We supply axis drives to a big maker of packaging machines, and every year their buyers want a few percent off. I need a small AC servo motor for the next contract: 50 W, 200 V class, 0.159 N m at 3000 rpm, 0.477 N m peak, 5000 rpm tops, about 20,000 a year. Parts and labour should stay under 48 euros. We wind, machine and assemble small motors. We have no people to feed wire in by hand, and only small lathes and three-axis mills.

It bolts where their current ones go: 40 mm square flange, pilot 30 h7 and 2.5 mm high, four M4 bolts on a 46 mm circle, plain 8 h6 shaft ending 25 mm from the mounting face. Their fitters tighten the bolts from behind with a straight key. A belt pulls 98 N sideways, two thirds of the way out on the shaft, with up to 30 N of thrust either way. Bearings should last 15,000 hours at 3000 rpm. Behind the mounting face there's 95 mm. Both leads must run forward to the flange, and nothing, leads included, may stand more than 45 mm above the shaft's centre. It rides on a moving carriage, so keep it under 400 g without the loose leads.

The amplifier is fixed. It gives 0.8 A continuous and 2.9 A peak. At 5 V it reads three RS-422 pairs: rotor position U, V, W just after power-up, then A, B, Z at 2000 pulses a turn. The axis has to creep smoothly. The motor must take 1500 V AC to earth for a minute. Wash-down is common, so I want IP67 everywhere except where the shaft comes out; that end sits in a dry belt guard. Dead motors get swapped, not repaired.

**Design reasoning**

**1. What the belt and the amplifier fix**

The belt acts 16.7 mm in front of the mounting face. With bearing centres 7.3 and 51.5 mm behind that face, the front bearing carries 98 × (44.2 + 24.0) / 44.2 = 151 N and the rear one 53 N. Rated torque must come from 0.8 A. Length, lead height and mass limit the rest.

**2. Torque from a 16 mm rotor**

The magnet is a ten-pole neodymium ring, 16 mm outside and 22 mm long. Rated torque asks 0.159 / (2π × 0.008² × 0.022) = 18 kPa of the air gap, which is moderate. A 12 mm rotor at the same shear needs a stack of 22 × (8/6)² = 39 mm. That makes the body 100 mm long, over the 95 mm allowed.

Each of twelve teeth carries 175 turns of 0.16 mm wire, with two coils in series and two paths in parallel per phase. This gives about 0.235 N m/A and 8.4 ohms cold. Peak torque then takes 0.477 / 0.235 = 2.0 A before saturation and heating. At 5000 rpm the back EMF is 0.235 / √3 × 524 = 71 V between phases, well inside a 200 V supply.

The magnet lies on 0.1 mm of elastic adhesive, so the steel core can't stretch it when warm. A 0.1 mm glass bandage keeps chips out of the 0.3 mm running gap.

**3. Teeth wound one at a time**

A one-piece core is stiffer and needs no joining. Its slot mouths, however, are only about 0.8 mm wide, too narrow for a winding needle, and we have nobody to feed wire by hand. I divide the core into twelve teeth, which a machine winds from outside.

One progressive die makes the 0.5 mm sheets, and half-sheared pegs hold 44 of them together as a stack. The wound stacks are laser-tacked into a ring. A ring board joins the 24 coil ends, which replaces hand-made splices.

**4. Two unequal bearings and a spring**

The front bearing is a 608, fixed in the front bracket. The rear is a 696, free to slide. A wave spring pushes it forward with (3.8 − 2.2) × 28 = 45 N, or 31 to 50 N over the tolerances, so 30 N of thrust doesn't lift the rotor off the front bearing while the motor is cold, though the weakest spring leaves only 1 N in hand.

At the worst case, 50 N of spring plus 30 N of thrust, the front load is 0.56 × 151 + 1.7 × 80 = 221 N. With a 3.3 kN rating, life is (3300 / 221)³ × 10⁶ / 180,000 = 18,500 h. An 8 × 19 × 6 bearing, rated at about 2.2 kN, would reach roughly 5,500 h.

The C45 shaft is most stressed at the grinding relief under the front bearing: 2,216 N mm on a 7.7 mm diameter gives 49 MPa. Even tripled for the notch, that stays below the roughly 250 MPa that C45 bears in reversed bending. The rear bearing, 15 mm outside, passes the 16.8 mm stator bore, so the finished rotor goes in from the front.

**5. A body with room for a key**

The bolts stand 23 mm from the axis. The body is therefore a cross of four lobes, which hold the housing screws, round a waist. On the frame, where the bolt heads lie, its radius is 19.0 mm. That leaves 4.0 mm beside each bolt's centre, against 3.5 mm for an M4 cap head. At 19.4 mm, as on the two castings behind, only 0.1 mm would remain, which the extrusion's tolerance and the paint can use up. The price is a wall of 1.5 mm over the 35 mm bore, where 19.4 mm would give 1.9 mm.

A die-cast barrel would need draft. At 1 degree over 48.5 mm that is 0.85 mm a side to machine away from a sealed bore. An extruded 6063 frame has a constant section and a cheap die, so it serves the price better. The front bracket, rear bracket and encoder cover have hollows and end walls, and are die cast in A380.

Aluminium is also needed for mass. The four pieces weigh about 125 g, and in steel they would weigh about 360 g.

**6. No air between winding and earth**

The stator is potted in the frame. Its 0.15 mm liners and the resin form solid insulation: at 20 kV/mm, 0.15 mm bears 3 kV, against the test's crest of 1500 × √2 = 2.1 kV. Only the three lead posts stand out of the resin, 3.3 mm from the nearest earthed metal. Varnish would be cheaper, but it leaves air paths at the coil pins in a 35 mm bore. Potting can't be undone, which is acceptable where motors are swapped. It also carries the copper loss into the frame: 3 × 0.8² × 8.4 = 16 W cold, and about 21 W with the copper at 100 °C.

**7. Two thousand lines behind a warm motor**

A magnetic chip at the shaft's end would cost less, but its error is typically several tenths of a degree. One count here is 360 / 8000 = 0.045 degrees, and the axis must creep smoothly. I choose a glass disc with an infrared LED and a six-channel photo IC.

At 8.6 mm radius the line pitch is 2π × 8.6 / 2000 = 27 µm, so the disc runs 0.15 mm from its mask. A selected shim sets that gap. The base is centred by a turned pilot in the rear bracket. Two set screws lock the hub at any angle, and slots in the base trim the last 5 degrees each way.

The photo IC gives six plain logic signals, but the amplifier reads three RS-422 pairs, one set after the other. Three chips on the encoder board see to this: a selector passes first U, V, W and then A, B, Z, a line driver turns them into pairs, and a small microcontroller times the switch. Without them the amplifier could read neither set. The fastest signal, 2000 × 5000 / 60 = 167 kHz, is slow for selector and driver.

**8. Two leads under 45 mm**

A 6.6 mm lead that leaves upward and bends at four diameters rises to 20 + 26.4 + 3.3 = 50 mm above the shaft, which is too high. Both leads therefore enter low hoods parallel to the shaft, and the encoder lead passes over the power hood. Sealed connectors would add cost, so the leads are fixed. A sleeve crimped on each jacket sits in a pocket of its hood and takes pull and twist.

O-rings of 1 mm cord in 0.8 mm grooves seal the three housing joints. Nitrile pads squeezed from 1.5 to 1.2 mm seal the hoods, and grommets seal the cables.

**Making**

- Frame: sawn from extrusion, bored from the rear in one set-up, tapped, painted.
- Brackets and cover: die cast, with seats and spigots turned.
- Shaft: turned, with all seats ground between the same centres; we have only lathes and mills, so the grinding must be bought in. Disc hub: turned from 6061 bar and tapped.
- Three circuit boards: FR4, drilled and populated.
- Laminations: progressive die. Liners and pads: steel-rule die.
- Insulators, hoods, encoder base and emitter holder: injection moulded. Grommets: pressed in nitrile.
- Bought: bearings, magnet, disc, mask, electronic components, cables, resin, springs and screws.

**Assembly and service**

1. Fit insulators, liners and pins to each stack, wind it, tack the ring and solder on the board.
2. Slide the stator to the frame's step, key it, pot it and cure at 120 °C.
3. Solder the power leads through the open rear end, fix the earth and fit the power hood.
4. Bond the magnet to the shaft, bandage it and press on the rear bearing. Bond the front bearing into its bracket, fit the circlip and press the rotor into it. Guide the rotor into the stator and tighten the four tie screws.
5. Add the spring and rear bracket. Two M1.6 screws hold the bracket while the cover is off.
6. Fit the encoder base, gauge and choose the shim, add the disc and phase the hub.
7. Fit the emitter holder and main board, and trim the base.
8. Plug in the encoder lead with the cover lying beside the motor; 110 mm of spare core allows this. Close the cover.

**Check against the brief**

- Flange, pilot, bolts and shaft: met, with 40 mm square, 30 h7 by 2.5 mm, four 4.5 mm holes on 46 mm, and a plain 8 h6 ending at 25 mm.
- Straight key at the bolts: met on nominal sizes, with 23 − 19.0 − 3.5 = 0.5 mm between head and waist. The sides of the 24.8 mm wide lobes come nearest the head, at 23 / √2 − 12.4 − 3.5 = 0.36 mm; whether tolerance and paint leave enough of that must still be checked.
- Rated torque at 0.8 A: to be tested. Cold, 0.8 × 0.235 gives 0.188 N m, but the warm magnet, iron loss and friction take part of that.
- Peak torque: to be tested for saturation. 5000 rpm: met on voltage.
- Radial load and 15,000 h: met by calculation in front, with 18,500 h; still open at the rear. About 20,000 h there needs a 696 rated at about 1.7 kN, and some makers rate theirs lower. The parts list doesn't call for that rating yet, and must.
- Thrust of 30 N either way: not shown for a hot motor, since the spring may give as little as 31 N. Aluminium outgrows steel by about 0.036 mm over 60 K, which costs that last 1 N. The spring's pocket must become shallower or the spring stronger, with the front life worked out again; then it is to be tested.
- Length behind the face: met, 83 mm.
- Leads and height: met. Both leads run forward; the encoder lead, as laid over the power hood, reaches about 38 mm and the hoods 31 mm.
- Mass: met by estimate, about 320 g.
- Amplifier signals: not met yet. The disc's 2000 lines, the lead's three pairs and the chips for the switch from U, V, W to A, B, Z are there, but the microcontroller has no program yet, because the brief doesn't say how long the amplifier reads U, V, W. That time has to come from the amplifier's data, and the switch then has to be tested on the amplifier. Smooth creep: to be tested; heat and tolerances may move the disc gap between an estimated 0.06 and 0.23 mm.
- 1500 V: to be tested.
- IP67 except at the shaft: to be tested. The hood screws pass through the wall, so their thread compound must seal.
- 48 euros and 20,000 a year: not costed. Parts and labour must be priced at that volume before release. The extruded frame, machine-wound teeth, shared insulator and fixed leads serve the price. Shim selection, optical alignment and the encoder board's three chips work against it.

Two further trade-offs remain. The PBT end insulators and PET liners bear less lasting heat than the class F wire and resin, so winding temperature needs a test; if it stays above about 130 °C, both need a better plastic. Two of the power cable's six cores are unused.

design.py (build123d, millimetres) builds the pieces and their assembly, and ends with product, the parts list, where each made piece names the folder of its shop programs. Its other words: bodies: what moves as one, the first standing still; joins: how the copies of a body hold; joints: a tree, each at 0 in the pose drawn; cables: drawn only; order: each copy with the way it comes from, and how far; show: about six seconds of the product at work; stands: false if it is held, hung or bolted down; mounted: what a wall, door or bench holds; part_of: the larger machine; in_place: wound, tied or threaded where it sits; yearly: how many are made in a year; spec: the ratings, loads, sizes and flows of such a product; drives: what moves each axis; tools: tool points with their payload; tolerances: datums, sizes and fits that matter, by piece. Part 1 of 2:

FILE: design.py
"""AC servo motor, 40 mm frame: 50 W, 200 V, 0.159 N m at 3000 rpm, with a wire-saving optical encoder."""

import math

from build123d import *


# Round pieces are drawn along z, which runs from the mounting face to the rear; their y is up, and their angles are
# seen from the rear. Hoods, pads, grommets and cables are drawn as the motor lies: y to the rear, z up.

# Mounting face and shaft end: the usual 40 mm servo flange, pilot 30 h7, four M4 bolts on 46, shaft 8 h6 x 25
SIDE, CORNER_CLIP, FLANGE_T = 40, 1.9, 4
FLANGE_DRAFT = 2  # on the cast edges of both brackets
BOLT_CIRCLE, BOLT_HOLE = 46, 4.5
PILOT_D, PILOT_H, PILOT_EDGE = 30, 2.5, 0.2
RECESS_D, RECESS_FLOOR, SHAFT_HOLE = 22.5, 2.5, 12
SHAFT_D, SHAFT_OUT, SHAFT_CHAMFER = 8, 25, 0.4
CENTRE_D, CENTRE_PILOT, CENTRE_DEEP = 2.4, 1, 2.5
AXIS_Z = SIDE / 2

# Body: a cross of four lobes round a waist, which leaves room for a key at the mounting bolts
LOBE, LOBE_FLAT, LOBE_DROP, WAIST_R, EDGE_R = 12.4, 10.8, 1.4, 19.4, 1
FRAME_WAIST_R = 19  # the mounting bolts' heads lie beside the frame, and need more room there
FRAME_L, BAND_T, COVER_L = 48.5, 2, 28.5
FRAME_END = FLANGE_T + FRAME_L
COVER_AT = FRAME_END + BAND_T
BORE, FRONT_BORE = 35, 34  # bored in one set-up; the stator stops on the step between them
SPIGOT_PLAY, SPIGOT_L, LEAD_IN = 0.02, 3.5, 0.4
ORING_CORD, GROOVE_DEEP, GROOVE_W, GROOVE_FROM = 1, 0.8, 1.3, 1  # the cord is squeezed by 20%
SPIGOT_D, FRONT_SPIGOT_D = BORE - SPIGOT_PLAY, FRONT_BORE - SPIGOT_PLAY
GROOVE_D, FRONT_GROOVE_D = BORE - 2 * GROOVE_DEEP, FRONT_BORE - 2 * GROOVE_DEEP
RING_R, FRONT_RING_R, CAST_DRAFT, CAST_R = 14.9, 14.9, 4, 0.8  # cored hollows of the brackets

# Screws of the housing
SCREW_R = 20
TIE_ANGLES = (30, 120, 210, 300)
TIE_NOTCH_R, TIE_SEAT = 2.65, 2.4
TIE_HOLE, TIE_L, TIE_TAP, TIE_DRILL = 2.9, 8, 7.2, 8.6
BRACKET_SCREW_ANGLES = (60, 210)  # two M1.6 keep the rear bracket on while the cover is off, and one way round only
BRACKET_HOLE, BRACKET_SINK, BRACKET_SCREW_L, BRACKET_TAP, BRACKET_DRILL = 1.8, 3.7, 5, 4, 5.1
COVER_NOTCH_R, COVER_SEAT = 2.3, 26
COVER_SCREW_ANGLES, COVER_SCREW_L = (30, 150, 240, 330), 32  # none runs through the top lobe, which holds the hood's threads
M2_HOLE, M2_TAP, M2_DRILL, M2_L = 2.4, 5, 6.2, 6
PITCH = {1.6: 0.35, 2: 0.4, 2.5: 0.45, 3: 0.5}
PAN_HEAD = {2: (4, 1.6), 2.2: (4.2, 1.8), 2.5: (5, 2.1)}  # across, high

# Bearings: bore, outside, width, inner ring's outside
FRONT_BEARING, FRONT_BEARING_AT = (8, 22, 7, 12.5), 3.8  # 608, sealed; its outer ring is bonded against the shoulder, and backed by the circlip
BOND_PLAY = 0.02  # of the front seat, for the retaining compound
REAR_BEARING, REAR_BEARING_AT = (6, 15, 5, 8.9), 49  # 696, shielded, sliding
RELIEF_D, RELIEF_DEEP, FRONT_BOSS_R, FRONT_BOSS_END = 19.5, 0.3, 13.2, 12.8
CIRCLIP_AT = FRONT_BEARING_AT + FRONT_BEARING[2]
CIRCLIP_T, CIRCLIP_GROOVE_D, CIRCLIP_GROOVE_W = 1, 23, 1.1  # DIN 472 22 x 1
CIRCLIP_LUG, CIRCLIP_B, CIRCLIP_HOLE, CIRCLIP_GAP = 4.2, 2.5, 2, 5
# The wave spring gives 28 N/mm: 45 N at 1130 MPa as drawn, 31 to 50 N over all tolerances, so the rated 30 N of thrust never lifts the rotor off the front bearing
WAVE_OD, WAVE_ID, WAVE_T, WAVE_TURNS, WAVES, WAVE_HIGH, WAVE_FREE = 14.6, 11.4, 0.25, 4, 3.5, 2.2, 3.8
WAVE_AT = REAR_BEARING_AT + REAR_BEARING[2]
REAR_BOSS_R, REAR_WEB_T, REAR_HOLE, REAR_PAD_D, REAR_PAD_H = 9.9, 2, 10, 4.6, 2.5
REAR_POCKET = WAVE_AT + WAVE_HIGH - FRAME_END
REAR_FACE = BAND_T + SPIGOT_L

# Encoder cover
COVER_DRAFT = 0.9
COVER_END_T, COVER_SEAT_STOCK, COVER_BORE_L = 2, 0.9, 4
COVER_ROOM_R, COVER_ROOM_DRAFT, COVER_ROOM_FILLET = 17.2, 1.9, 1.5

# Stator: 12 teeth round 10 poles. 175 turns of 0.16 wire a tooth give 0.235 N m/A and 8.4 ohms a phase
TEETH, FIRST_TOOTH, SHEETS, SHEET_T, STACK_AT = 12, 120, 44, 0.5, 16.5
STACK_L = SHEETS * SHEET_T
STACK_END = STACK_AT + STACK_L
STATOR_D, STATOR_BORE = BORE - 0.03, 16.8  # the play takes the resin; cured at 120 C, it stays pressed when the frame is hot
TOOTH_W, TIP_W, TIP_BACK, YOKE_FLAT, JOINT_VEE, PUNCH_R = 2.2, 3.7, 9.3, 15, 0.3, 0.25
KEYWAY_W, KEYWAY_FLOOR = 3.1, 16.4  # along each segment's back; the top one takes the key pin and clears the earth screw
KEY_D, KEY_L, KEY_AT = 3, 4, 27.5
INTERLOCKS, INTERLOCK_D, INTERLOCK_H, INTERLOCK_GRIP = ((-2.6, 16.05), (2.6, 16.05)), 1, 0.25, 0.01  # half-sheared pegs, by which the die stacks the sheets
PEG_D, PEG_L = 0.88, 0.2
LINER_T, LINER_PAST, LINER_TIP_LEG, LINER_YOKE_LEG = 0.15, 0.6, 1.2, 2.7  # the legs cover all the iron that faces the coil
PLATE_T, PLATE_R, CHEEK_H, STANDOFF_H, STANDOFF_W = 1, 0.4, 2.5, 3, 1.6
INNER_CHEEK_W, INNER_CHEEK_T, OUTER_CHEEK_W, OUTER_CHEEK_T = 4, 0.8, 6.2, 1.7
COIL_BUILD, COIL_BULGE, COIL_BULGE_AT, COIL_LEAD, COIL_WRAP = 0.95, 1.4, 13.2, 0.25, 1.1  # thinner toward the bore, where the slot is narrow
PIN_R, PIN_ANGLE, PIN_SIDE, PIN_L, PIN_HOLE, PIN_DRILL = 16, 7.5, 0.45, 3.2, 0.6, 1  # a square pin's corners bite into its hole
RING_BOARD_D, RING_BOARD_ID, RING_BOARD_T = 34.3, 19, 0.8
RING_BOARD_AT = STACK_END + STANDOFF_H
POST_R, POST_ANGLES = 11.6, {"U": 120, "W": 97.5, "V": 75}
POST_D, POST_L, POST_COLLAR, POST_DRILL = 1, 3.7, 1.6, 1.2
# The stator is potted in its frame under vacuum, so that no path through air leads from coils, pins or board to earthed metal or to another phase
RESIN_COVER = 0.8  # over the end turns and the pins' tips
RESIN_AT, RESIN_END = STACK_AT - PLATE_T - COIL_BULGE - RESIN_COVER, STACK_END + PLATE_T + PIN_L + RESIN_COVER

# Rotor: the magnet lies on 0.1 of elastic adhesive, centred by the glass beads in it and cured at 120 C, so that the warm core never stretches it
MAGNET_D, MAGNET_ID, CORE_D, COLLAR_D, COLLAR_L = 16, 12, 11.8, 13.5, 1.5
BANDAGE_T = 0.1  # glass yarn, wound under tension, keeps chips of the magnet out of the air gap
FRONT_SHOULDER_D, REAR_SHOULDER_D, JOURNAL_OVER = 10, 8, 0.005  # within k5
JOURNAL_END, HUB_SHOULDER_D, TAIL_D, TAIL_END = REAR_BEARING_AT + REAR_BEARING[2] + 0.5, 5.9, 3.99, 67.5
NECK_D, NECK_W = 3.6, 1.8  # the set screws bear in it at any angle, and their burrs stay below the hub's seat
UNDERCUT_W, UNDERCUT_DEEP = 1, 0.15

# Encoder: 2000 lines on a track of 8.6 radius
ENCODER_TURN = 180  # the plug faces down, away from the cores' way in
BASE_AT, BASE_D, BASE_T = FRAME_END + REAR_FACE, 32.4, 1.6
BASE_PILOT_D, BASE_PILOT_L, BASE_HOLE = REAR_HOLE - 0.02, 1.5, 7.4  # the pilot is turned, so that the mask stays within 0.03 of its tracks
BASE_SCREW_R, BASE_SCREW_ANGLES, PHASING = 13.9, (30, 225), 5  # the base goes on one way only; its slots trim what is left after the hub is phased
PILLAR_R, PILLAR_ANGLES, PILLAR_D, PILLAR_H, PILLAR_HOLE, MOULD_DRAFT = 13.2, (0, 180), 4.7, 7.3, 1.75, 1
BASE_TOP = BASE_AT + BASE_T
TRACK_R, HEADER_R, HEADER_PITCH, HEADER_DRILL = 8.6, 13.5, 1.27, 0.65
HEADER_SIGNALS = ("W", "V", "U", "GND", "+5V", "A", "B", "Z")
HEADER_PINS, HEADER_W, HEADER_BAR, HEADER_POST, HEADER_SQUARE = len(HEADER_SIGNALS), 2.1, 2.5, 4.8, 0.4
RECEPTACLE_H, RECEPTACLE_DEEP, RECEPTACLE_DRILL, SOLDER_TAIL = 4.4, 3.6, 0.7, 0.6
DETECTOR_W, DETECTOR_FROM, DETECTOR_T = 14, 4.8, 0.8
DETECTOR_PEGS, DETECTOR_PEG_D, DETECTOR_PEG_HOLE = ((-5.1, -6.7), (5.1, -6.7)), 1.1, 1.3
CHIP_W, CHIP_H, MASK_W, MASK_T = 5, 0.9, 4, 0.3
DISC_GAP = 0.15  # narrow enough for lines of 27 um at 850 nm, and wide enough for a hot housing, which closes it
DETECTOR_TOP = BASE_TOP + DETECTOR_T
DISC_AT, DISC_D, DISC_ID, DISC_T = DETECTOR_TOP + CHIP_H + MASK_T + DISC_GAP, 20, 7, 1
HUB_D, HUB_L, HUB_BORE, HUB_NOSE, HUB_CHAMFER = 10, 6.5, 4, 0.5, 0.3
HUB_SPIGOT_D = DISC_ID - 0.2  # room to centre the disc by its tracks
SHIM_D, SHIM_T = 8, 0.5  # chosen from 0.2 to 0.8 in steps of 0.02, after gauging from the tail's shoulder to the mask, and from the hub's nose to the bonded disc's face
HUB_AT = DISC_AT - HUB_NOSE
TAIL_AT = HUB_AT - SHIM_T
SET_SCREW_AT, SET_SCREW_L, SET_SCREW_ANGLES = 4, 3, (45, 135)
HOLDER_H, HOLDER_GAP, HOLDER_R, HOLDER_WALL, HOLDER_NOTCH_H = 9.5, 0.3, 10.5, 1.2, 2.5
LED_D, LED_L, LED_FLANGE_D, LED_FLANGE_T, LED_PITCH, LED_DRILL, LED_TUBE_D, LED_PLAY = 3, 5.2, 3.8, 1, 2.54, 0.9, 5.9, 0.2
MAIN_BOARD_AT, MAIN_BOARD_D, MAIN_BOARD_T, DRIVER_NOTCH, DRIVER_NOTCH_R = BASE_TOP + HOLDER_H, 32.4, 1, 5.6, 2.1
MAIN_BOARD_TOP = MAIN_BOARD_AT + MAIN_BOARD_T
BOARD_SCREW_L = 9.5
SOCKET_AT, SOCKET_SIZE, PLUG_OUT = 5.2, (10, 4.25, 2.9), 1.3  # JST SH, 8 ways at 1 mm, side entry
# Chips on the main board, TSSOP-16 and SOT-23-6: length, width, height, width over the legs, pitch, legs a side
LOGIC_R, LOGIC_CHIP, TIMER_CHIP = 4.5, (5, 4.4, 1.2, 6.4, 0.65, 8), (2.9, 1.6, 1.3, 2.8, 0.95, 3)

# Hoods: length, height, shoulder's height, rear face's height and the run of the slope above it, screws
POWER_HOOD_AT, POWER_HOOD = 22.5, dict(length=25.5, high=9.3, shoulder=3, back=4, run=8, screws=((7.6, 6), (-7.6, 19.5)))
ENCODER_HOOD_AT, ENCODER_HOOD = 61.5, dict(length=16, high=9.9, shoulder=3.9, back=5.8, run=4.5, screws=((7.6, 11.8), (-7.6, 5.8)))
HOOD_W, HOOD_TOP_W, HOOD_DRAFT, HOOD_R, HOOD_EDGE_R, HOOD_SEAT_T, HOOD_POCKET_R = 19.5, 10.8, 3, 2, 0.4, 1.4, 2.15
HOOD_WALL, HOOD_INSIDE_R, HOOD_BOSS_R, HOOD_FOOT_R, HOOD_HOLE = 1.25, 0.5, 3.3, 1.9, 2.2  # the far screws stand on the diagonal, so that a hood presses its pad evenly
PAD_T, PAD_FITTED, PAD_WINDOW, PAD_WEB = 1.5, 1.2, 5.1, 3  # the hoods' feet stop the squeeze at 20%
PAD_TAIL = 1  # a tongue behind the power hood keeps the pad's web whole at the lead slot
HOOD_Z = SIDE + PAD_FITTED
CABLE_H, COLLAR_R, COLLAR_T = 3.8, 5, 1
ARCH_R, GROMMET_SQUEEZE, GROMMET_LIP = 4.1, 0.15, 0.8
CABLE_Z = HOOD_Z + CABLE_H
LEAD_HOLE_AT, LEAD_HOLE_W, LEAD_HOLE_L = 45.1, 3, 6.4  # a slot just behind the resin
SIGNAL_HOLE_AT, SIGNAL_HOLE_D, SIGNAL_DROP_AT = 71.7, 8.1, 72.7  # the finished plug passes endwise through the hole and its bush
BUSH_WALL, BUSH_PLAY, LEAD_BUSH_L, SIGNAL_BUSH_L = 0.5, 0.1, 2.8, 3.6  # line those two holes
EARTH_AT, EARTH_D, EARTH_SCREW_L, BUTTON_HEAD = 35.7, 3, 4, (5.7, 1.65)  # over the stator's keyway, with 0.9 under its tip
TAG_D, TAG_HOLE, TAG_T, BARREL_X, BARREL_D, BARREL_L = 5.5, 3.2, 0.5, 4.8, 2.4, 3.6
LOCK_WASHER_D, LOCK_WASHER_T, LOCK_WASHER_B = 6.2, 0.8, 1.3  # DIN 127 B M3, pressed flat

POWER_D, POWER_ID, POWER_CORE, POWER_RING, POWER_CUT = 6.6, 5, 1.5, 1.65, 10
SIGNAL_D, SIGNAL_ID, SIGNAL_CORE, SIGNAL_RING = 5, 3.6, 0.8, 1.3
# A sleeve is crimped square on each jacket, and lies in a pocket between two ribs of its hood: it takes pull, push and twist
ANCHOR_AT, ANCHOR_L, ANCHOR_WALL, ANCHOR_BITE, ANCHOR_PLAY, RIB_T, RIB_DRAFT = 3.8, 2.5, 0.65, 0.25, 0.2, 1, 0.6
JACKET_IN = ANCHOR_AT + ANCHOR_L + ANCHOR_PLAY + RIB_T + 0.1  # how far a jacket reaches into its hood
LOOP_AT, LOOP_R, LOOP_END_R, RIBBON_AT = 79, 12.5, 9, 76.6  # 110 mm of the encoder's cores lie coiled in the cover, so that it can be laid aside
SIGNAL_OUTLET = (0, ENCODER_HOOD_AT, CABLE_Z)  # the way and the cut are measured from here
SIGNAL_WAY = ((0, -COLLAR_T, 0), (-1.1, -8, 1.7), (-2.4, -15, 5.9), (-3.9, -22.5, 8.5), (-5.3, -30.5, 9.4), (-6.8, -38.5, 9.9), (-8.2, -46.5, 10.2), (-10.2, -58, 10.4))
SIGNAL_CUT = Plane(origin=(-8.9, -50.5, 10.3), z_dir=(-0.15, -0.55, 0.8))

UP = (Align.CENTER, Align.CENTER, Align.MIN)
DOWN = (Align.CENTER, Align.CENTER, Align.MAX)


def polar(radius, angle):
    return radius * math.cos(math.radians(angle)), radius * math.sin(math.radians(angle))


def lean(height, angle):
    """How far a face with that draft leans over that height."""
    return height * math.tan(math.radians(angle))


def turned(points, rounds=()):
    """A solid of revolution about z through points (radius, z); the corners listed in rounds get the casting's radius."""
    with BuildPart() as part:
        with BuildSketch(Plane.XZ) as half:
            Polygon(*points, align=None)
            if rounds:
                fillet([v for v in half.vertices() if any(math.dist((v.X, v.Y), p) < 1e-6 for p in rounds)], CAST_R)
        revolve(axis=Axis.Z)
    return part.part


def tapped_hole(d, thread, drilled):
    """A blind tapped hole from z = 0 downward, with the tap drill's point."""
    core = (d - PITCH[d]) / 2
    return turned([(0, 0), (d / 2, 0), (d / 2, -thread), (core, -thread), (core, -drilled), (0, -drilled - lean(core, 20))])


def body_outline(top=0, waist=WAIST_R):
    """The section of frame, rear bracket and cover; top raises the upper lobe."""
    with BuildSketch() as outline:
        for quarter in range(4):
            high = SIDE / 2 + top * (quarter == 0)
            flat = LOBE_FLAT - (high - SIDE / 2) * (LOBE - LOBE_FLAT) / LOBE_DROP
            side = [(LOBE, 0), (LOBE, SIDE / 2 - LOBE_DROP), (flat, high)]
            Polygon(*side, *[(-x, y) for x, y in side[::-1]], align=None, rotation=90 * quarter)
        Circle(waist)
        fillet(outline.vertices(), EDGE_R)
    return outline.sketch


def spigot_side(root, way, bore=BORE):
    """The outside of a spigot that starts at z = root and points along way: land, O-ring groove, land, lead-in."""
    r, floor = (bore - SPIGOT_PLAY) / 2, bore / 2 - GROOVE_DEEP
    steps = [(r, 0), (r, GROOVE_FROM), (floor, GROOVE_FROM), (floor, GROOVE_FROM + GROOVE_W), (r, GROOVE_FROM + GROOVE_W), (r, SPIGOT_L - LEAD_IN), (r - LEAD_IN, SPIGOT_L)]
    return [(radius, root + way * z) for radius, z in steps]


# ---------------------------------------------------------------- housing

def flange_plate(stock=0):
    """The square plate with the four open notches for the tie screws' heads."""
    with BuildPart() as plate:
        with BuildSketch(Plane.XY.offset(FLANGE_T + stock)) as square:
            Rectangle(SIDE, SIDE)
            chamfer(square.vertices(), CORNER_CLIP)
            fillet(square.vertices(), EDGE_R)
        extrude(amount=-FLANGE_T - 2 * stock, taper=FLANGE_DRAFT)
        with BuildSketch(Plane.XY.offset(TIE_SEAT)):
            with PolarLocations(0, len(TIE_ANGLES)):
                x, y = polar(SCREW_R, TIE_ANGLES[0])
                with Locations((x + TIE_NOTCH_R, y)):
                    SlotCenterToCenter(2 * TIE_NOTCH_R, 2 * TIE_NOTCH_R)
        extrude(amount=-FLANGE_T, taper=-FLANGE_DRAFT, mode=Mode.SUBTRACT)
    return plate.part


def front_hollow(stock=0):
    """The cored ring between the front bracket's spigot and its bearing boss, and the two corners on its floor."""
    floor, rim, end = FLANGE_T + 0.5, FLANGE_T + SPIGOT_L + stock, FRONT_BOSS_END + stock
    corners = [(FRONT_RING_R, floor), (FRONT_BOSS_R, floor)]
    return [(FRONT_RING_R + lean(rim - floor, CAST_DRAFT), rim), *corners, (FRONT_BOSS_R - lean(end - floor, CAST_DRAFT), end)], corners


def make_front_bracket():
    seat, pilot = (FRONT_BEARING[1] + BOND_PLAY) / 2, PILOT_D / 2
    hollow, corners = front_hollow()
    with BuildPart() as bracket:
        add(flange_plate())
        Cylinder(pilot, 2 * SIDE, mode=Mode.SUBTRACT)
        add(turned([(SHAFT_HOLE / 2, RECESS_FLOOR), (RECESS_D / 2, RECESS_FLOOR), (RECESS_D / 2, -PILOT_H), (pilot - PILOT_EDGE, -PILOT_H), (pilot, PILOT_EDGE - PILOT_H), (pilot, FLANGE_T),
                    *spigot_side(FLANGE_T, 1, FRONT_BORE), *hollow, (seat + LEAD_IN, FRONT_BOSS_END), (seat, FRONT_BOSS_END - LEAD_IN), (seat, FRONT_BEARING_AT),
                    (RELIEF_D / 2, FRONT_BEARING_AT), (RELIEF_D / 2, FRONT_BEARING_AT - RELIEF_DEEP), (SHAFT_HOLE / 2, FRONT_BEARING_AT - RELIEF_DEEP)], corners))
        with Locations((0, 0, CIRCLIP_AT)):
            Cylinder(CIRCLIP_GROOVE_D / 2, CIRCLIP_GROOVE_W, align=UP, mode=Mode.SUBTRACT)
        with PolarLocations(BOLT_CIRCLE / 2, 4, 45):
            Hole(BOLT_HOLE / 2)
        with Locations(*[polar(SCREW_R, a) for a in TIE_ANGLES]):
            Hole(TIE_HOLE / 2)
    return bracket.part


def frame_top_holes():
    """The hood's tapped M2 holes in the frame's top, as (x, z)."""
    return [(-x, POWER_HOOD_AT + y - FLANGE_T) for x, y in POWER_HOOD["screws"]]


def make_frame():
    with BuildPart() as frame:
        extrude(body_outline(waist=FRAME_WAIST_R), amount=FRAME_L)
        with Locations((0, 0, FRAME_L)):
            CounterBoreHole(FRONT_BORE / 2, BORE / 2, FRAME_END - STACK_AT)
        chamfer([e for e in frame.edges().filter_by(GeomType.CIRCLE) if e.is_closed and not 0.1 < e.arc_center.Z < FRAME_L - 0.1], LEAD_IN)
        with Locations(*[Location(polar(SCREW_R, a), (180, 0, 0)) for a in TIE_ANGLES]):
            add(tapped_hole(2.5, TIE_TAP, TIE_DRILL), mode=Mode.SUBTRACT)
        with Locations(*[(*polar(SCREW_R, a), FRAME_L) for a in COVER_SCREW_ANGLES]):
            add(tapped_hole(2, M2_TAP, M2_DRILL), mode=Mode.SUBTRACT)
        with Locations(*[(*polar(SCREW_R, a), FRAME_L) for a in BRACKET_SCREW_ANGLES]):
            add(tapped_hole(1.6, BRACKET_TAP, BRACKET_DRILL), mode=Mode.SUBTRACT)
        with BuildSketch(Plane.XZ):
            with Locations(*frame_top_holes()):
                Circle(1)
            with Locations((0, KEY_AT - FLANGE_T)):
                Circle(KEY_D / 2)
            with Locations((0, EARTH_AT - FLANGE_T)):
                Circle(EARTH_D / 2)
            with Locations((0, LEAD_HOLE_AT - FLANGE_T)):
                SlotOverall(LEAD_HOLE_L, LEAD_HOLE_W)
        extrude(amount=-SIDE, mode=Mode.SUBTRACT)
    return frame.part


def rear_hollow(stock=0):
    """The cored ring between the rear bracket's bearing boss and its rim, and the two corners on its floor."""
    floor, mouth = REAR_FACE - REAR_WEB_T, -SPIGOT_L - stock
    corners, slope = [(REAR_BOSS_R, floor), (RING_R, floor)], lean(floor - mouth, CAST_DRAFT)
    return [(REAR_BOSS_R - slope, mouth), *corners, (RING_R + slope, mouth)], corners


def rear_pads():
    """Two pads in the hollow, which take the threads of the encoder's screws."""
    with BuildPart() as pads:
        with BuildSketch(Plane.XY.offset(REAR_FACE - REAR_WEB_T - REAR_PAD_H)):
            with Locations(*[polar(BASE_SCREW_R, a) for a in BASE_SCREW_ANGLES]):
                Circle(REAR_PAD_D / 2)
        extrude(amount=REAR_PAD_H + 0.5, taper=-CAST_DRAFT)
    return pads.part


def band_plate(stock=0):
    """The rear bracket's plate, whose edge shows between frame and cover."""
    with BuildPart() as plate:
        with BuildSketch(Plane.XY.offset(-stock)):
            add(body_outline())
        extrude(amount=BAND_T + 2 * stock)
        draft(plate.faces().filter_by(Plane.XY, reverse=True), Plane.XY.offset(BAND_T), -FLANGE_DRAFT)
    return plate.part


def make_rear_bracket():
    seat, hole = REAR_BEARING[1] / 2, REAR_HOLE / 2
    hollow, corners = rear_hollow()
    with BuildPart() as bracket:
        add(band_plate())
        Cylinder(GROOVE_D / 2, SIDE, mode=Mode.SUBTRACT)
        add(turned([(hole, REAR_POCKET), (seat, REAR_POCKET), (seat, LEAD_IN - SPIGOT_L), (seat + LEAD_IN, -SPIGOT_L), *hollow,
                    *spigot_side(0, -1)[::-1], *spigot_side(BAND_T, 1), (hole + LEAD_IN, REAR_FACE), (hole, REAR_FACE - LEAD_IN)], corners))
        add(rear_pads())
        with Locations(*[(*polar(BASE_SCREW_R, a), REAR_FACE) for a in BASE_SCREW_ANGLES]):
            Hole(1, REAR_WEB_T + REAR_PAD_H + 1)
        with Locations(*[polar(SCREW_R, a) for a in COVER_SCREW_ANGLES]):
            Hole(M2_HOLE / 2)
        with Locations(*[(*polar(SCREW_R, a), BAND_T) for a in BRACKET_SCREW_ANGLES]):
            Hole(BRACKET_HOLE / 2, BAND_T)
            Cone(0, BRACKET_SINK / 2, BRACKET_SINK / 2, align=DOWN, mode=Mode.SUBTRACT)
    return bracket.part


def cover_shell(stock=0):
    """The cover as it is cast: a drafted cup, with four steps in its lobes for the screws' heads."""
    floor, reach = COVER_L - COVER_END_T, 4 * COVER_NOTCH_R
    with BuildPart() as shell:
        with BuildSketch(Plane.XY.offset(-stock)):
            add(body_outline(COVER_SEAT_STOCK))
        extrude(amount=COVER_L + stock)
        draft(shell.faces().filter_by(Plane.XY, reverse=True), Plane.XY, COVER_DRAFT)
        fillet(shell.edges().group_by(Axis.Z)[-1], EDGE_R / 2)
        with BuildSketch(Plane.XY.offset(COVER_SEAT)):
            for x, y in (polar(SCREW_R, a) for a in COVER_SCREW_ANGLES):
                with Locations((x + math.copysign(COVER_NOTCH_R, x), y + math.copysign(COVER_NOTCH_R, y))):
                    RectangleRounded(reach, reach, COVER_NOTCH_R)
        extrude(amount=COVER_L - COVER_SEAT + 1, taper=-CAST_DRAFT, mode=Mode.SUBTRACT)
        with BuildSketch(Plane.XZ) as room:
            Polygon((0, -1), (COVER_ROOM_R + lean(1, COVER_ROOM_DRAFT), -1), (COVER_ROOM_R - lean(floor, COVER_ROOM_DRAFT), floor), (0, floor), align=None)
            fillet(room.vertices().group_by(Axis.Y)[-1].sort_by(Axis.X)[-1], COVER_ROOM_FILLET)
        revolve(axis=Axis.Z, mode=Mode.SUBTRACT)
    return shell.part


def cover_top_holes():
    """The tapped M2 holes in the cover's top, as (x, z)."""
    return [(-x, ENCODER_HOOD_AT + y - COVER_AT) for x, y in ENCODER_HOOD["screws"]]


def make_encoder_cover():
    with BuildPart() as cover:
        add(cover_shell())
        split(bisect_by=Plane.XZ.offset(-SIDE / 2), keep=Keep.TOP)  # the hood's seat is milled level
        add(turned([(0, 0), (BORE / 2 + LEAD_IN, 0), (BORE / 2, LEAD_IN), (BORE / 2, COVER_BORE_L), (0, COVER_BORE_L)]), mode=Mode.SUBTRACT)
        with Locations(*[polar(SCREW_R, a) for a in COVER_SCREW_ANGLES]):
            Hole(M2_HOLE / 2)
        with BuildSketch(Plane.XZ):
            with Locations(*cover_top_holes()):
                Circle(1)
            with Locations((0, SIGNAL_HOLE_AT - COVER_AT)):
                Circle(SIGNAL_HOLE_D / 2)
        extrude(amount=-SIDE, mode=Mode.SUBTRACT)
    return cover.part


# ---------------------------------------------------------------- stator; a tooth is drawn along +y

def segment_outline(outer=STATOR_D / 2, inner=STATOR_BORE / 2, key=JOINT_VEE):
    """One tooth with its share of the yoke; neighbours key into each other by a shallow vee."""
    half, vee = 180 / TEETH, math.degrees(key / outer)
    root = YOKE_FLAT / math.cos(math.radians(half))
    joint = lambda a: [polar(root, a), polar((root + outer) / 2, a + vee), polar(outer, a)]
    flank = [(TIP_W / 2, math.sqrt(inner ** 2 - (TIP_W / 2) ** 2)), (TIP_W / 2, TIP_BACK), (TOOTH_W / 2, TIP_BACK), (TOOTH_W / 2, YOKE_FLAT)]
    right, left = flank + joint(90 - half), [(-x, y) for x, y in flank] + joint(90 + half)
    with BuildSketch() as outline:
        with BuildLine():
            Polyline(*right)
            ThreePointArc(right[-1], (0, outer), left[-1])
            Polyline(*left)
            ThreePointArc(left[0], (0, inner), right[0])
        make_face()
        with Locations((0, KEYWAY_FLOOR)):
            Rectangle(KEYWAY_W, KEYWAY_W, align=(Align.CENTER, Align.MIN), mode=Mode.SUBTRACT)
        fillet(outline.vertices().filter_by(lambda v: abs(v.X) < TIP_W / 2 + 0.01), PUNCH_R)
    return outline.sketch


def make_lamination():
    """Its two pegs are pressed into the pits of the next sheet."""
    with BuildPart() as sheet:
        extrude(segment_outline(), amount=SHEET_T)
        with Locations(*INTERLOCKS):
            Cylinder(INTERLOCK_D / 2, INTERLOCK_H, align=UP, mode=Mode.SUBTRACT)
            with Locations((0, 0, SHEET_T)):
                Cylinder((INTERLOCK_D + INTERLOCK_GRIP) / 2, INTERLOCK_H, align=UP)
    return sheet.part


def make_end_lamination():
    """The last sheet of a stack has holes in place of pegs, so that the stacks leave the die apart."""
    with BuildPart() as sheet:
        extrude(segment_outline(), amount=SHEET_T)
        with Locations(*INTERLOCKS):
            Hole(INTERLOCK_D / 2)
    return sheet.part


def make_slot_liner():
    """A creased channel of film that lines one side of a tooth; its back lies on x = 0."""
    deep = YOKE_FLAT - TIP_BACK
    with BuildPart() as liner:
        with BuildSketch() as section:
            Polygon((0, 0), (LINER_TIP_LEG, 0), (LINER_TIP_LEG, LINER_T), (LINER_T, LINER_T), (LINER_T, deep - LINER_T), (LINER_YOKE_LEG, deep - LINER_T), (LINER_YOKE_LEG, deep), (0, deep), align=None)
            fillet(section.vertices().filter_by_position(Axis.X, LINER_T / 2, 2 * LINER_T), LINER_T)
            fillet(section.vertices().group_by(Axis.X)[0], 2 * LINER_T)
        extrude(amount=STACK_L / 2 + LINER_PAST, both=True)
    return liner.part


def pin_places():
    return [polar(PIN_R, 90 + way * PIN_ANGLE) for way in (-1, 1)]


def make_end_insulator():
    """Caps one end of a tooth: a saddle for the coil between two cheeks; the outer one holds the pins and the board."""
    with BuildPart() as cap:
        with BuildSketch(Plane.XZ.offset(-TIP_BACK)) as saddle:
            Rectangle(TOOTH_W, PLATE_T, align=(Align.CENTER, Align.MIN))
            fillet(saddle.vertices().group_by(Axis.Y)[-1], PLATE_R)
        extrude(amount=TIP_BACK - YOKE_FLAT)
        with BuildSketch():
            with Locations((0, TIP_BACK - INNER_CHEEK_T / 2)):
                RectangleRounded(INNER_CHEEK_W, INNER_CHEEK_T, PUNCH_R)
            with Locations((0, YOKE_FLAT + OUTER_CHEEK_T / 2)):
                RectangleRounded(OUTER_CHEEK_W, OUTER_CHEEK_T, PLATE_R)
        extrude(amount=CHEEK_H)
        with Locations((0, YOKE_FLAT + OUTER_CHEEK_T / 2, CHEEK_H)):
            Box(STANDOFF_W, OUTER_CHEEK_T, STANDOFF_H - CHEEK_H, align=UP)
        with Locations(*INTERLOCKS):
            Cylinder(PEG_D / 2, PEG_L, align=DOWN)
        with Locations(*[(*p, PLATE_T) for p in pin_places()]):
            Cylinder(PIN_HOLE / 2, CHEEK_H, align=UP, mode=Mode.SUBTRACT)
    return cap.part


def make_coil():
    """One tooth's winding, with its two ends wrapped round the pins; z = 0 is the stack's middle."""
    wide, long, ends = TOOTH_W + 2 * LINER_T, STACK_L + 2 * PLATE_T, (TIP_BACK + LINER_T + 0.06, YOKE_FLAT - LINER_T - 0.06)
    lead_z = STACK_L / 2 + CHEEK_H + 0.05
    with BuildPart() as coil:
        for y, build in ((ends[0], COIL_BUILD), (COIL_BULGE_AT, COIL_BULGE), (ends[1], COIL_BULGE)):
            with BuildSketch(Plane.XZ.offset(-y)):
                RectangleRounded(wide + 2 * build, long + 2 * build, PLATE_R + build)
        loft(ruled=True)
        with BuildSketch(Plane.XZ):
            RectangleRounded(wide, long, PLATE_R)
        extrude(amount=-YOKE_FLAT, mode=Mode.SUBTRACT)
        for x, y in pin_places():
            with Locations((x, ends[1] - 2 * COIL_LEAD, lead_z + COIL_LEAD)):
                Box(COIL_LEAD, COIL_LEAD, CHEEK_H - PLATE_T, align=DOWN)
                Box(COIL_LEAD, y - ends[1] + 2 * COIL_LEAD, COIL_LEAD, align=(Align.CENTER, Align.MIN, Align.MAX))
            with Locations((x, y, lead_z)):
                Cylinder(COIL_WRAP / 2, STANDOFF_H - CHEEK_H - 0.1, align=UP)
                Box(PIN_SIDE + 0.04, PIN_SIDE + 0.04, 1, mode=Mode.SUBTRACT)
    return coil.part


def make_terminal_pin():
    with BuildPart() as pin:
        Box(PIN_SIDE, PIN_SIDE, PIN_L, align=UP)
    return pin.part


def tooth_angles():
    return [FIRST_TOOTH + k * 360 / TEETH for k in range(TEETH)]


def make_connection_board():
    with BuildPart() as board:
        with BuildSketch():
            Circle(RING_BOARD_D / 2)
            Circle(RING_BOARD_ID / 2, mode=Mode.SUBTRACT)
            with Locations(*[polar(PIN_R, a + way * PIN_ANGLE) for a in tooth_angles() for way in (-1, 1)]):
                Circle(PIN_DRILL / 2, mode=Mode.SUBTRACT)
            with Locations(*[polar(POST_R, a) for a in POST_ANGLES.values()]):
                Circle(POST_DRILL / 2, mode=Mode.SUBTRACT)
        extrude(amount=RING_BOARD_T)
    return board.part


def tooth_places():
    """Where insulators, liners, pins and coil lie on a tooth."""
    middle, liner = Pos(0, 0, STACK_AT + STACK_L / 2), Pos(TOOTH_W / 2, TIP_BACK)
    return {"insulators": [Pos(0, 0, STACK_AT) * FORWARD, Pos(0, 0, STACK_END)], "liners": [middle * liner, middle * FORWARD * liner],
            "pins": [Pos(*p, STACK_END + PLATE_T) for p in pin_places()], "coil": [middle]}


def make_resin():
    """Fills the frame round a mandrel, but for the stator's pieces; plugs keep it out of the frame's holes. z = 0 lies in the mounting face."""
    inner, places = STATOR_BORE / 2 - 0.5, tooth_places()
    with BuildPart() as sector:
        with BuildSketch(Plane.XZ.rotated((0, 0, 90 - 180 / TEETH))):
            Polygon((inner, RESIN_AT), (FRONT_BORE / 2, RESIN_AT), (FRONT_BORE / 2, STACK_AT), (BORE / 2, STACK_AT), (BORE / 2, RESIN_END), (inner, RESIN_END), align=None)
        revolve(axis=Axis.Z, revolution_arc=360 / TEETH)
        # Films under 0.1 thick are left undrawn
        extrude(Pos(0, 0, STACK_AT) * segment_outline(BORE / 2 + 0.3, inner - 0.3, 0), amount=STACK_L, mode=Mode.SUBTRACT)
        with Locations(Pos(0, TIP_BACK) * places["coil"][0]):
            Box(TOOTH_W + 2 * (LINER_T + COIL_BUILD), YOKE_FLAT - TIP_BACK, STACK_L + 2 * LINER_PAST, align=(Align.CENTER, Align.MIN, Align.CENTER), mode=Mode.SUBTRACT)
            Box(TOOTH_W + 2 * LINER_T, YOKE_FLAT - TIP_BACK, STACK_L + 2 * PLATE_T, align=(Align.CENTER, Align.MIN, Align.CENTER), mode=Mode.SUBTRACT)
        for name, piece in (("insulators", make_end_insulator()), ("liners", make_slot_liner()), ("pins", make_terminal_pin()), ("coil", make_coil())):
            with Locations(*places[name]):
                add(piece, mode=Mode.SUBTRACT)
        with Locations(*places["pins"]):
            Cylinder(PIN_DRILL / 2, STANDOFF_H - PLATE_T, align=UP, mode=Mode.SUBTRACT)
    with BuildPart() as resin:
        with PolarLocations(0, TEETH, FIRST_TOOTH - 90):
            add(sector.solids().sort_by(SortBy.VOLUME)[-1])
        Hole(STATOR_BORE / 2)
        with BuildSketch(Plane.XY.offset(RING_BOARD_AT)):
            Circle(RING_BOARD_D / 2)
            Circle(RING_BOARD_ID / 2, mode=Mode.SUBTRACT)
        extrude(amount=RING_BOARD_T, mode=Mode.SUBTRACT)
        with Locations(*[(*polar(POST_R, a), RING_BOARD_AT + RING_BOARD_T) for a in POST_ANGLES.values()]):
            add(make_phase_post(), mode=Mode.SUBTRACT)
        for station, d in ((KEY_AT, KEY_D), (EARTH_AT, EARTH_D)):
            with Locations(Location((0, KEYWAY_FLOOR, station), (-90, 0, 0))):
                Cylinder(d / 2, KEY_L, align=UP, mode=Mode.SUBTRACT)
    return resin.part


def make_key_pin():
    with BuildPart() as pin:
        Cylinder(KEY_D / 2, KEY_L, align=UP)
        chamfer(pin.edges().filter_by(GeomType.CIRCLE), KEY_D / 10)
    return pin.part


def make_phase_post():
    """A turret terminal; its collar stands on z = 0."""
    r, collar = POST_D / 2, POST_COLLAR / 2
    return turned([(0, -RING_BOARD_T), (r, -RING_BOARD_T), (r, 0), (collar, 0), (collar, 0.5), (r, 0.5), (r, POST_L - 0.3), (collar, POST_L - 0.3), (collar, POST_L), (0, POST_L)])


# ---------------------------------------------------------------- rotor and bearings

def shaft_steps():
    """The shaft's lands from tip to tail, as (diameter, where it ends)."""
    return [(SHAFT_D, RECESS_FLOOR), (FRONT_BEARING[0] + JOURNAL_OVER, CIRCLIP_AT), (FRONT_SHOULDER_D, STACK_AT), (CORE_D, STACK_END), (COLLAR_D, STACK_END + COLLAR_L),
            (REAR_SHOULDER_D, REAR_BEARING_AT), (REAR_BEARING[0] + JOURNAL_OVER, JOURNAL_END), (HUB_SHOULDER_D, TAIL_AT), (TAIL_D, TAIL_END)]


def shaft_undercuts():
    """Reliefs for the grinding wheel at the four shoulders and between output end and journal, and the neck for the set screws, as (diameter, where it starts, width)."""
    reliefs = ((FRONT_BEARING[0], CIRCLIP_AT - UNDERCUT_W), (CORE_D, STACK_END - UNDERCUT_W), (REAR_BEARING[0], REAR_BEARING_AT), (HUB_BORE, TAIL_AT))
    run_out = (SHAFT_D - 2 * UNDERCUT_DEEP, RECESS_FLOOR, FRONT_BEARING_AT - RECESS_FLOOR)
    return [(d - 2 * UNDERCUT_DEEP, z, UNDERCUT_W) for d, z in reliefs] + [run_out, (NECK_D, HUB_AT + SET_SCREW_AT - NECK_W / 2, NECK_W)]


def make_shaft():
    """Shaft and rotor core in one; z = 0 lies in the mounting face."""
    starts = [-SHAFT_OUT] + [end for _, end in shaft_steps()]
    mouth, pilot = CENTRE_D / 2, CENTRE_PILOT / 2
    centre = turned([(0, 0), (mouth, 0), (pilot, lean(mouth - pilot, 60)), (pilot, CENTRE_DEEP), (0, CENTRE_DEEP + lean(pilot, 31))])
    with BuildPart() as shaft:
        add(turned([(0, -SHAFT_OUT), *[(d / 2, z) for (d, end), start in zip(shaft_steps(), starts) for z in (start, end)], (0, TAIL_END)]))
        for z in (-SHAFT_OUT, STACK_AT, TAIL_AT, TAIL_END):
            chamfer(shaft.edges().filter_by(GeomType.CIRCLE).filter_by_position(Axis.Z, z - 0.01, z + 0.01).sort_by(SortBy.RADIUS)[-1], SHAFT_CHAMFER)
        for d, z, wide in shaft_undercuts():
            with BuildSketch(Plane.XY.offset(z)):
                Circle(COLLAR_D)
                Circle(d / 2, mode=Mode.SUBTRACT)
            extrude(amount=wide, mode=Mode.SUBTRACT)
        with Locations((0, 0, -SHAFT_OUT), Location((0, 0, TAIL_END), (180, 0, 0))):
            add(centre, mode=Mode.SUBTRACT)
    return shaft.part


def ring(outside, inside, long):
    with BuildPart() as part:
        with BuildSketch():
            Circle(outside / 2)
            Circle(inside / 2, mode=Mode.SUBTRACT)
        extrude(amount=long)
    return part.part


def make_magnet():
    return ring(MAGNET_D, MAGNET_ID, STACK_L)


def make_bandage():
    return ring(MAGNET_D + 2 * BANDAGE_T, MAGNET_D, STACK_L)


def make_inner_ring(bore, outside, wide, land):
    track = [(land / 2, 0.35 * wide), (land / 2 - 0.4, wide / 2), (land / 2, 0.65 * wide)]
    return turned([(bore / 2, 0), (land / 2, 0), *track, (land / 2, wide), (bore / 2, wide)])


def make_outer_ring(bore, outside, wide, land):
    # Balls, cage and the two seals or shields, which lie 0.3 below the faces, are drawn in one with the outer ring
    inner, rim = land / 2 + 0.02, outside / 2 - (outside - bore) / 8
    balls = [(inner, 0.65 * wide), (inner - 0.4, wide / 2), (inner, 0.35 * wide)]
    return turned([(inner, 0.3), (rim, 0.3), (rim, 0), (outside / 2, 0), (outside / 2, wide), (rim, wide), (rim, wide - 0.3), (inner, wide - 0.3), *balls])


def make_circlip():
    outer = CIRCLIP_GROOVE_D / 2
    reach, across = outer - CIRCLIP_LUG + CIRCLIP_HOLE, CIRCLIP_GAP / 2 + CIRCLIP_HOLE
    turn = math.asin(across / reach)
    with BuildPart() as clip:
        with BuildSketch() as flat:
            Circle(outer + CIRCLIP_B)
            with Locations((0, -0.2 * CIRCLIP_B)):
                Circle(outer - 0.8 * CIRCLIP_B, mode=Mode.SUBTRACT)  # off centre: the ring thins towards its lugs
            with Locations(Location((0, 0, 0), (0, 0, math.degrees(turn)))):
                with Locations((-CIRCLIP_GAP / 4, -outer)):
                    Rectangle(2 * CIRCLIP_HOLE + CIRCLIP_GAP / 2, 2 * CIRCLIP_LUG)
            mirror(about=Plane.YZ)
            Circle(outer, mode=Mode.INTERSECT)
            Rectangle(CIRCLIP_GAP, 2 * outer, align=(Align.CENTER, Align.MAX), mode=Mode.SUBTRACT)
            fillet(flat.vertices(), 0.2 * CIRCLIP_B)
            with Locations(*[(side * across, -reach * math.cos(turn)) for side in (-1, 1)]):
                Circle(CIRCLIP_HOLE / 2, mode=Mode.SUBTRACT)  # for the pliers
        extrude(amount=CIRCLIP_T)
    return clip.part


def make_wave_spring():
    """Flat wire, coiled on edge so that crest bears on crest; drawn at its working height."""
    tier, halves, steps = WAVE_HIGH / WAVE_TURNS, round(2 * WAVES), 6
    level = lambda k: min(k // halves, WAVE_TURNS - 1) * tier + k % 2 * (tier - WAVE_T - 0.01)
    rise = lambda k, part: level(k) + (level(k + 1) - level(k)) * (1 - math.cos(math.pi * part)) / 2
    marks = [(k, step / steps) for k in range(halves * WAVE_TURNS - 1) for step in range(steps)] + [(halves * WAVE_TURNS - 1, 0)]
    rim = lambda d: Edge.make_spline([(*polar(d / 2, (k + part) * 180 / WAVES), rise(k, part)) for k, part in marks], parameters=list(range(len(marks))))
    with BuildPart() as spring:
        extrude(Face.make_surface_from_curves(rim(WAVE_ID), rim(WAVE_OD)), amount=WAVE_T, dir=(0, 0, 1))
    return spring.part


def make_o_ring(bore):
    with BuildPart() as seal:
        Torus((bore - ORING_CORD) / 2, ORING_CORD / 2)
    return seal.part


# ---------------------------------------------------------------- encoder

def header_places():
    return [((k - (HEADER_PINS - 1) / 2) * HEADER_PITCH, -HEADER_R) for k in range(HEADER_PINS)]


def base_screw_angles():
    """As the encoder's own pieces are drawn."""
    return [(a - ENCODER_TURN) % 360 for a in BASE_SCREW_ANGLES]


def make_encoder_base():
    """z = 0 lies on the rear bracket."""
    with BuildPart() as base:
        Cylinder(BASE_D / 2, BASE_T, align=UP)
        Cylinder(BASE_PILOT_D / 2, BASE_PILOT_L, align=DOWN)
        chamfer(base.edges().sort_by(Axis.Z)[0], HUB_CHAMFER)
        with BuildSketch(Plane.XY.offset(BASE_T)):
            with Locations(*[polar(PILLAR_R, a) for a in PILLAR_ANGLES]):
                Circle(PILLAR_D / 2)
        extrude(amount=PILLAR_H, taper=MOULD_DRAFT)
        with Locations(*[(*p, BASE_T) for p in DETECTOR_PEGS]):
            Cylinder(DETECTOR_PEG_D / 2, DETECTOR_T, align=UP)
        with BuildSketch(Plane.XY.offset(BASE_T + PILLAR_H)):
            with Locations(*[polar(PILLAR_R, a) for a in PILLAR_ANGLES]):
                Circle(PILLAR_HOLE / 2 + 0.05)
        extrude(amount=-PILLAR_H - BASE_T / 4, taper=MOULD_DRAFT / 2, mode=Mode.SUBTRACT)
        with BuildSketch():
            Circle(BASE_HOLE / 2)
            for a in base_screw_angles():
                SlotArc(Edge.make_circle(BASE_SCREW_R, start_angle=a - PHASING, end_angle=a + PHASING), HOOD_HOLE)
            with Locations((0, -HEADER_R)):
                SlotOverall((HEADER_PINS + 0.5) * HEADER_PITCH, 1.5)  # room for the header's solder joints
        extrude(amount=BASE_T, both=True, mode=Mode.SUBTRACT)
    return base.part


def make_detector_board():
    with BuildPart() as board:
        with BuildSketch():
            Circle(BASE_D / 2)
            with Locations((0, -DETECTOR_FROM)):
                Rectangle(DETECTOR_W, BASE_D, align=(Align.CENTER, Align.MAX), mode=Mode.INTERSECT)
            with Locations(*DETECTOR_PEGS):
                Circle(DETECTOR_PEG_HOLE / 2, mode=Mode.SUBTRACT)
            with Locations(*header_places()):
                Circle(HEADER_DRILL / 2, mode=Mode.SUBTRACT)
        extrude(amount=DETECTOR_T)
    return board.part


def make_photo_ic():
    with BuildPart() as chip:
        Box(CHIP_W, CHIP_W, CHIP_H, align=UP)
    return chip.part


def make_mask():
    with BuildPart() as mask:
        Box(MASK_W, MASK_W, MASK_T, align=UP)
    return mask.part


def make_pin_header():
    """Stands on the detector board; its eight posts reach 3 mm into the main board's receptacle."""
    with BuildPart() as header:
        Box(HEADER_PINS * HEADER_PITCH, HEADER_W, HEADER_BAR, align=UP)
        with GridLocations(HEADER_PITCH, 1, HEADER_PINS, 1):
            Box(HEADER_SQUARE, HEADER_SQUARE, HEADER_BAR + HEADER_POST, align=UP)
            Box(HEADER_SQUARE, HEADER_SQUARE, DETECTOR_T + SOLDER_TAIL, align=DOWN)
    return header.part


def make_receptacle():
    """Hangs under the main board, whose underside is z = 0."""
    with BuildPart() as receptacle:
        Box(HEADER_PINS * HEADER_PITCH + HEADER_SQUARE, HEADER_W, RECEPTACLE_H, align=DOWN)
        with GridLocations(HEADER_PITCH, 1, HEADER_PINS, 1):
            Box(HEADER_SQUARE, HEADER_SQUARE, MAIN_BOARD_T + SOLDER_TAIL, align=UP)
            with Locations((0, 0, -RECEPTACLE_H)):
                Box(HEADER_SQUARE, HEADER_SQUARE, RECEPTACLE_DEEP, align=UP, mode=Mode.SUBTRACT)
    return receptacle.part


def make_disc_hub():
    """Its nose, at z = 0, stops on the shim; the disc is bonded against the step, and the set screws stand behind it."""
    with BuildPart() as hub:
        Cylinder(HUB_SPIGOT_D / 2, HUB_NOSE + DISC_T, align=UP)
        with Locations((0, 0, HUB_NOSE + DISC_T)):
            Cylinder(HUB_D / 2, HUB_L - HUB_NOSE - DISC_T, align=UP)
        Hole(HUB_BORE / 2)
        chamfer(hub.edges().group_by(Axis.Z)[0] + hub.edges().group_by(Axis.Z)[-1], HUB_CHAMFER)
        for a in SET_SCREW_ANGLES:
            with BuildSketch(Plane(origin=(0, 0, SET_SCREW_AT), z_dir=polar(1, a))):
                Circle(1)
            extrude(amount=HUB_D, mode=Mode.SUBTRACT)
    return hub.part


def make_code_disc():
    return ring(DISC_D, DISC_ID, DISC_T)


def make_shim():
    return ring(SHIM_D, HUB_BORE + 0.05, SHIM_T)

def make_emitter_holder():
    """A dust ring round the disc, with a tube for the LED and two eyes that rest on the base's pillars; z = 0 lies on the main board."""
    deep, eye = HOLDER_H - HOLDER_GAP, HOLDER_H - PILLAR_H
    slope, pillars = lean(deep, MOULD_DRAFT), [polar(PILLAR_R, a) for a in PILLAR_ANGLES]
    with BuildPart() as holder:
        add(turned([(HOLDER_R, 0), (HOLDER_R + slope, -deep), (HOLDER_R + HOLDER_WALL - slope, -deep), (HOLDER_R + HOLDER_WALL, 0)]))
        with BuildSketch():
            with Locations(*pillars):
                Circle(PILLAR_D / 2 + 0.3)
        extrude(amount=-eye, taper=MOULD_DRAFT)
        with BuildSketch():
            with Locations((0, -TRACK_R)):
                Circle(LED_TUBE_D / 2)
        extrude(amount=-LED_L, taper=MOULD_DRAFT)
        with BuildSketch(Plane.XY.offset(-eye)):
            with Locations(*pillars):
                Rectangle(2 * PILLAR_D, PILLAR_D + 0.1)
        extrude(amount=-HOLDER_H, taper=-MOULD_DRAFT, mode=Mode.SUBTRACT)
        with BuildSketch(Plane.XY.offset(HOLDER_NOTCH_H - HOLDER_H)):
            Rectangle(DETECTOR_W + 0.6, BASE_D, align=(Align.CENTER, Align.MAX))
        extrude(amount=-HOLDER_NOTCH_H, taper=-MOULD_DRAFT, mode=Mode.SUBTRACT)
        with Locations(*pillars):
            Hole(M2_HOLE / 2, eye)
        with Locations((0, -TRACK_R)):
            CounterBoreHole((LED_D + LED_PLAY) / 2, (LED_FLANGE_D + LED_PLAY) / 2, LED_FLANGE_T + LED_PLAY, LED_L)
    return holder.part


def make_led():
    """The back of its flange lies on z = 0; it shines toward -z."""
    with BuildPart() as led:
        Cylinder(LED_D / 2, LED_L, align=DOWN)
        fillet(led.edges().sort_by(Axis.Z)[0], LED_D / 2 - 0.1)
        Cylinder(LED_FLANGE_D / 2, LED_FLANGE_T, align=DOWN)
        with GridLocations(LED_PITCH, 1, 2, 1):
            Box(0.5, 0.5, MAIN_BOARD_T + 1, align=UP)
    return led.part


def make_main_board():
    with BuildPart() as board:
        with BuildSketch():
            Circle(MAIN_BOARD_D / 2)
            for a in base_screw_angles():  # a driver of 3 mm reaches the base's screws through these, over the whole phasing range
                with Locations(polar(BASE_SCREW_R - DRIVER_NOTCH_R + DRIVER_NOTCH, a)):
                    RectangleRounded(2 * DRIVER_NOTCH, DRIVER_NOTCH, DRIVER_NOTCH_R, rotation=a, mode=Mode.SUBTRACT)
            with Locations(*[polar(PILLAR_R, a) for a in PILLAR_ANGLES]):
                Circle(M2_HOLE / 2, mode=Mode.SUBTRACT)
            with Locations(*header_places()):
                Circle(RECEPTACLE_DRILL / 2, mode=Mode.SUBTRACT)
            with Locations((-LED_PITCH / 2, -TRACK_R), (LED_PITCH / 2, -TRACK_R)):
                Circle(LED_DRILL / 2, mode=Mode.SUBTRACT)
        extrude(amount=MAIN_BOARD_T)
    return board.part


def plug_nose(play=0):
    """The part of the plug that enters the socket; its key lies off centre in height, so that it goes in one way only."""
    wide, deep, high = SOCKET_SIZE
    with BuildPart() as nose:
        with Locations((0, 1, high / 2)):
            Box(wide - 1.4 + play, deep - 1, high - 1 + play, align=(Align.CENTER, Align.MIN, Align.CENTER))
        with Locations((0, 1, high / 2 + 0.4)):
            Box(wide - 0.8 + play, deep - 1, 0.6 + play, align=(Align.CENTER, Align.MIN, Align.CENTER))
    return nose.part


def make_logic_chip(long, wide, high, span, pitch, legs):
    """Stands on the main board, with a row of legs on each long side."""
    with BuildPart() as chip:
        Box(long, wide, high, align=UP)
        with GridLocations(pitch, 1, legs, 1):
            Box(pitch / 3, span, high / 2, align=UP)
    return chip.part


def make_socket():
    with BuildPart() as socket:
        Box(*SOCKET_SIZE, align=(Align.CENTER, Align.MIN, Align.MIN))
        add(plug_nose(), mode=Mode.SUBTRACT)
    return socket.part


def make_plug():
    wide, deep, high = SOCKET_SIZE
    with BuildPart() as plug:
        add(plug_nose())
        with Locations((0, deep, high / 2)):
            Box(wide, PLUG_OUT, high - 0.2, align=(Align.CENTER, Align.MIN, Align.CENTER))
    return plug.part


# ---------------------------------------------------------------- hoods; z = 0 is the hood's rim, y = 0 its front

def hood_block(length, high, shoulder, back, run, screws, wall=0):
    """A hood's faceted body; with wall, the room inside it."""
    side = [(HOOD_W / 2 + lean(high, HOOD_DRAFT), -high), (HOOD_W / 2 - lean(shoulder, HOOD_DRAFT), shoulder), (HOOD_TOP_W / 2, high)]
    ends = [(-lean(high, HOOD_DRAFT), -high), (length + lean(high, HOOD_DRAFT), -high), (length - lean(back, HOOD_DRAFT), back), (length - run - 1, high + (high - back) / run), (lean(high + 1, HOOD_DRAFT), high + 1)]
    with BuildPart() as block:
        with BuildSketch(Plane.XZ.offset(1)) as across:
            Polygon(*side, *[(-x, z) for x, z in side[::-1]], align=None)
            fillet(across.vertices().filter_by(lambda v: v.Y > 0), HOOD_R)
            offset(amount=-wall) if wall else None
        extrude(amount=-length - 2)
        with BuildSketch(Plane.YZ) as along:
            Polygon(*ends, align=None)
            fillet(along.vertices().filter_by(lambda v: abs(v.Y - back) < 1e-6), HOOD_R)
            offset(amount=-wall) if wall else None
        extrude(amount=HOOD_W, both=True, mode=Mode.INTERSECT)
        split(bisect_by=Plane.XY, keep=Keep.TOP)
    return block.part


def side_slots(screws, radius):
    """Round each screw a slot that runs out through the nearer side."""
    with BuildSketch() as slots:
        with Locations(*[(x + math.copysign(HOOD_BOSS_R, x), y) for x, y in screws]):
            SlotCenterToCenter(2 * HOOD_BOSS_R, 2 * radius)
    return slots.sketch


def arch(radius):
    """The grommet's outline: round over the cable, straight down to the pad."""
    with BuildSketch() as outline:
        with Locations((0, CABLE_H - radius)):
            SlotCenterToCenter(2 * radius, 2 * radius, rotation=90)
        split(bisect_by=Plane.XZ, keep=Keep.BOTTOM)
    return outline.sketch


def hood_outside(size):
    """The solid hood with its screw pockets, and the two feet that stop on the housing."""
    with BuildPart() as hood:
        add(hood_block(**size))
        ends, flanks = (hood.faces().filter_by(lambda face: abs(face.normal_at().Y) > 0.01, reverse=other).edges() for other in (False, True))
        fillet([edge for edge in ends if edge in flanks and edge.center().Z > 0.1], HOOD_EDGE_R)
        with BuildSketch():
            with Locations(*size["screws"]):
                Circle(HOOD_FOOT_R)
        extrude(amount=-PAD_FITTED)
        with BuildSketch(Plane.XY.offset(HOOD_SEAT_T)):
            add(side_slots(size["screws"], HOOD_POCKET_R))
        extrude(amount=size["high"], taper=-MOULD_DRAFT, mode=Mode.SUBTRACT)
        with Locations(*size["screws"]):
            Hole(HOOD_HOLE / 2)
    return hood.part


def anchor_side(cable_d):
    return cable_d + 2 * ANCHOR_WALL


def cable_way(radius, draft):
    """Seen from the front: an opening that is round over the cable, and widens down to the rim."""
    slope = lean(CABLE_H, draft)
    with BuildSketch() as opening:
        add(arch(radius))
        split(bisect_by=Plane.XZ.offset(-CABLE_H), keep=Keep.BOTTOM)
        Polygon((-radius - slope, 0), (radius + slope, 0), (radius, CABLE_H), (-radius, CABLE_H), align=None)
    return opening.sketch


def anchor_ribs(size, cable_d):
    """A box round the cable's anchor, slotted for the jacket; on one side it runs into the screw boss."""
    wide, long = anchor_side(cable_d) + 2 * ANCHOR_PLAY, ANCHOR_L + 2 * ANCHOR_PLAY
    boss = math.copysign(HOOD_W / 4, min(size["screws"], key=lambda screw: screw[1])[0])
    with BuildPart() as ribs:
        with BuildSketch():
            with Locations((boss, ANCHOR_AT + ANCHOR_L / 2)):
                RectangleRounded(wide + 2 * RIB_T + HOOD_W / 2, long + 2 * RIB_T, RIB_T)
        extrude(amount=size["high"], taper=-RIB_DRAFT)
        with BuildSketch():
            with Locations((0, ANCHOR_AT + ANCHOR_L / 2)):
                RectangleRounded(wide, long, 1.5 * ANCHOR_PLAY)
        extrude(amount=size["high"], taper=RIB_DRAFT, mode=Mode.SUBTRACT)
        extrude(Plane.XZ * cable_way(cable_d / 2 + 0.05, RIB_DRAFT), amount=-size["length"], mode=Mode.SUBTRACT)
    return ribs.part
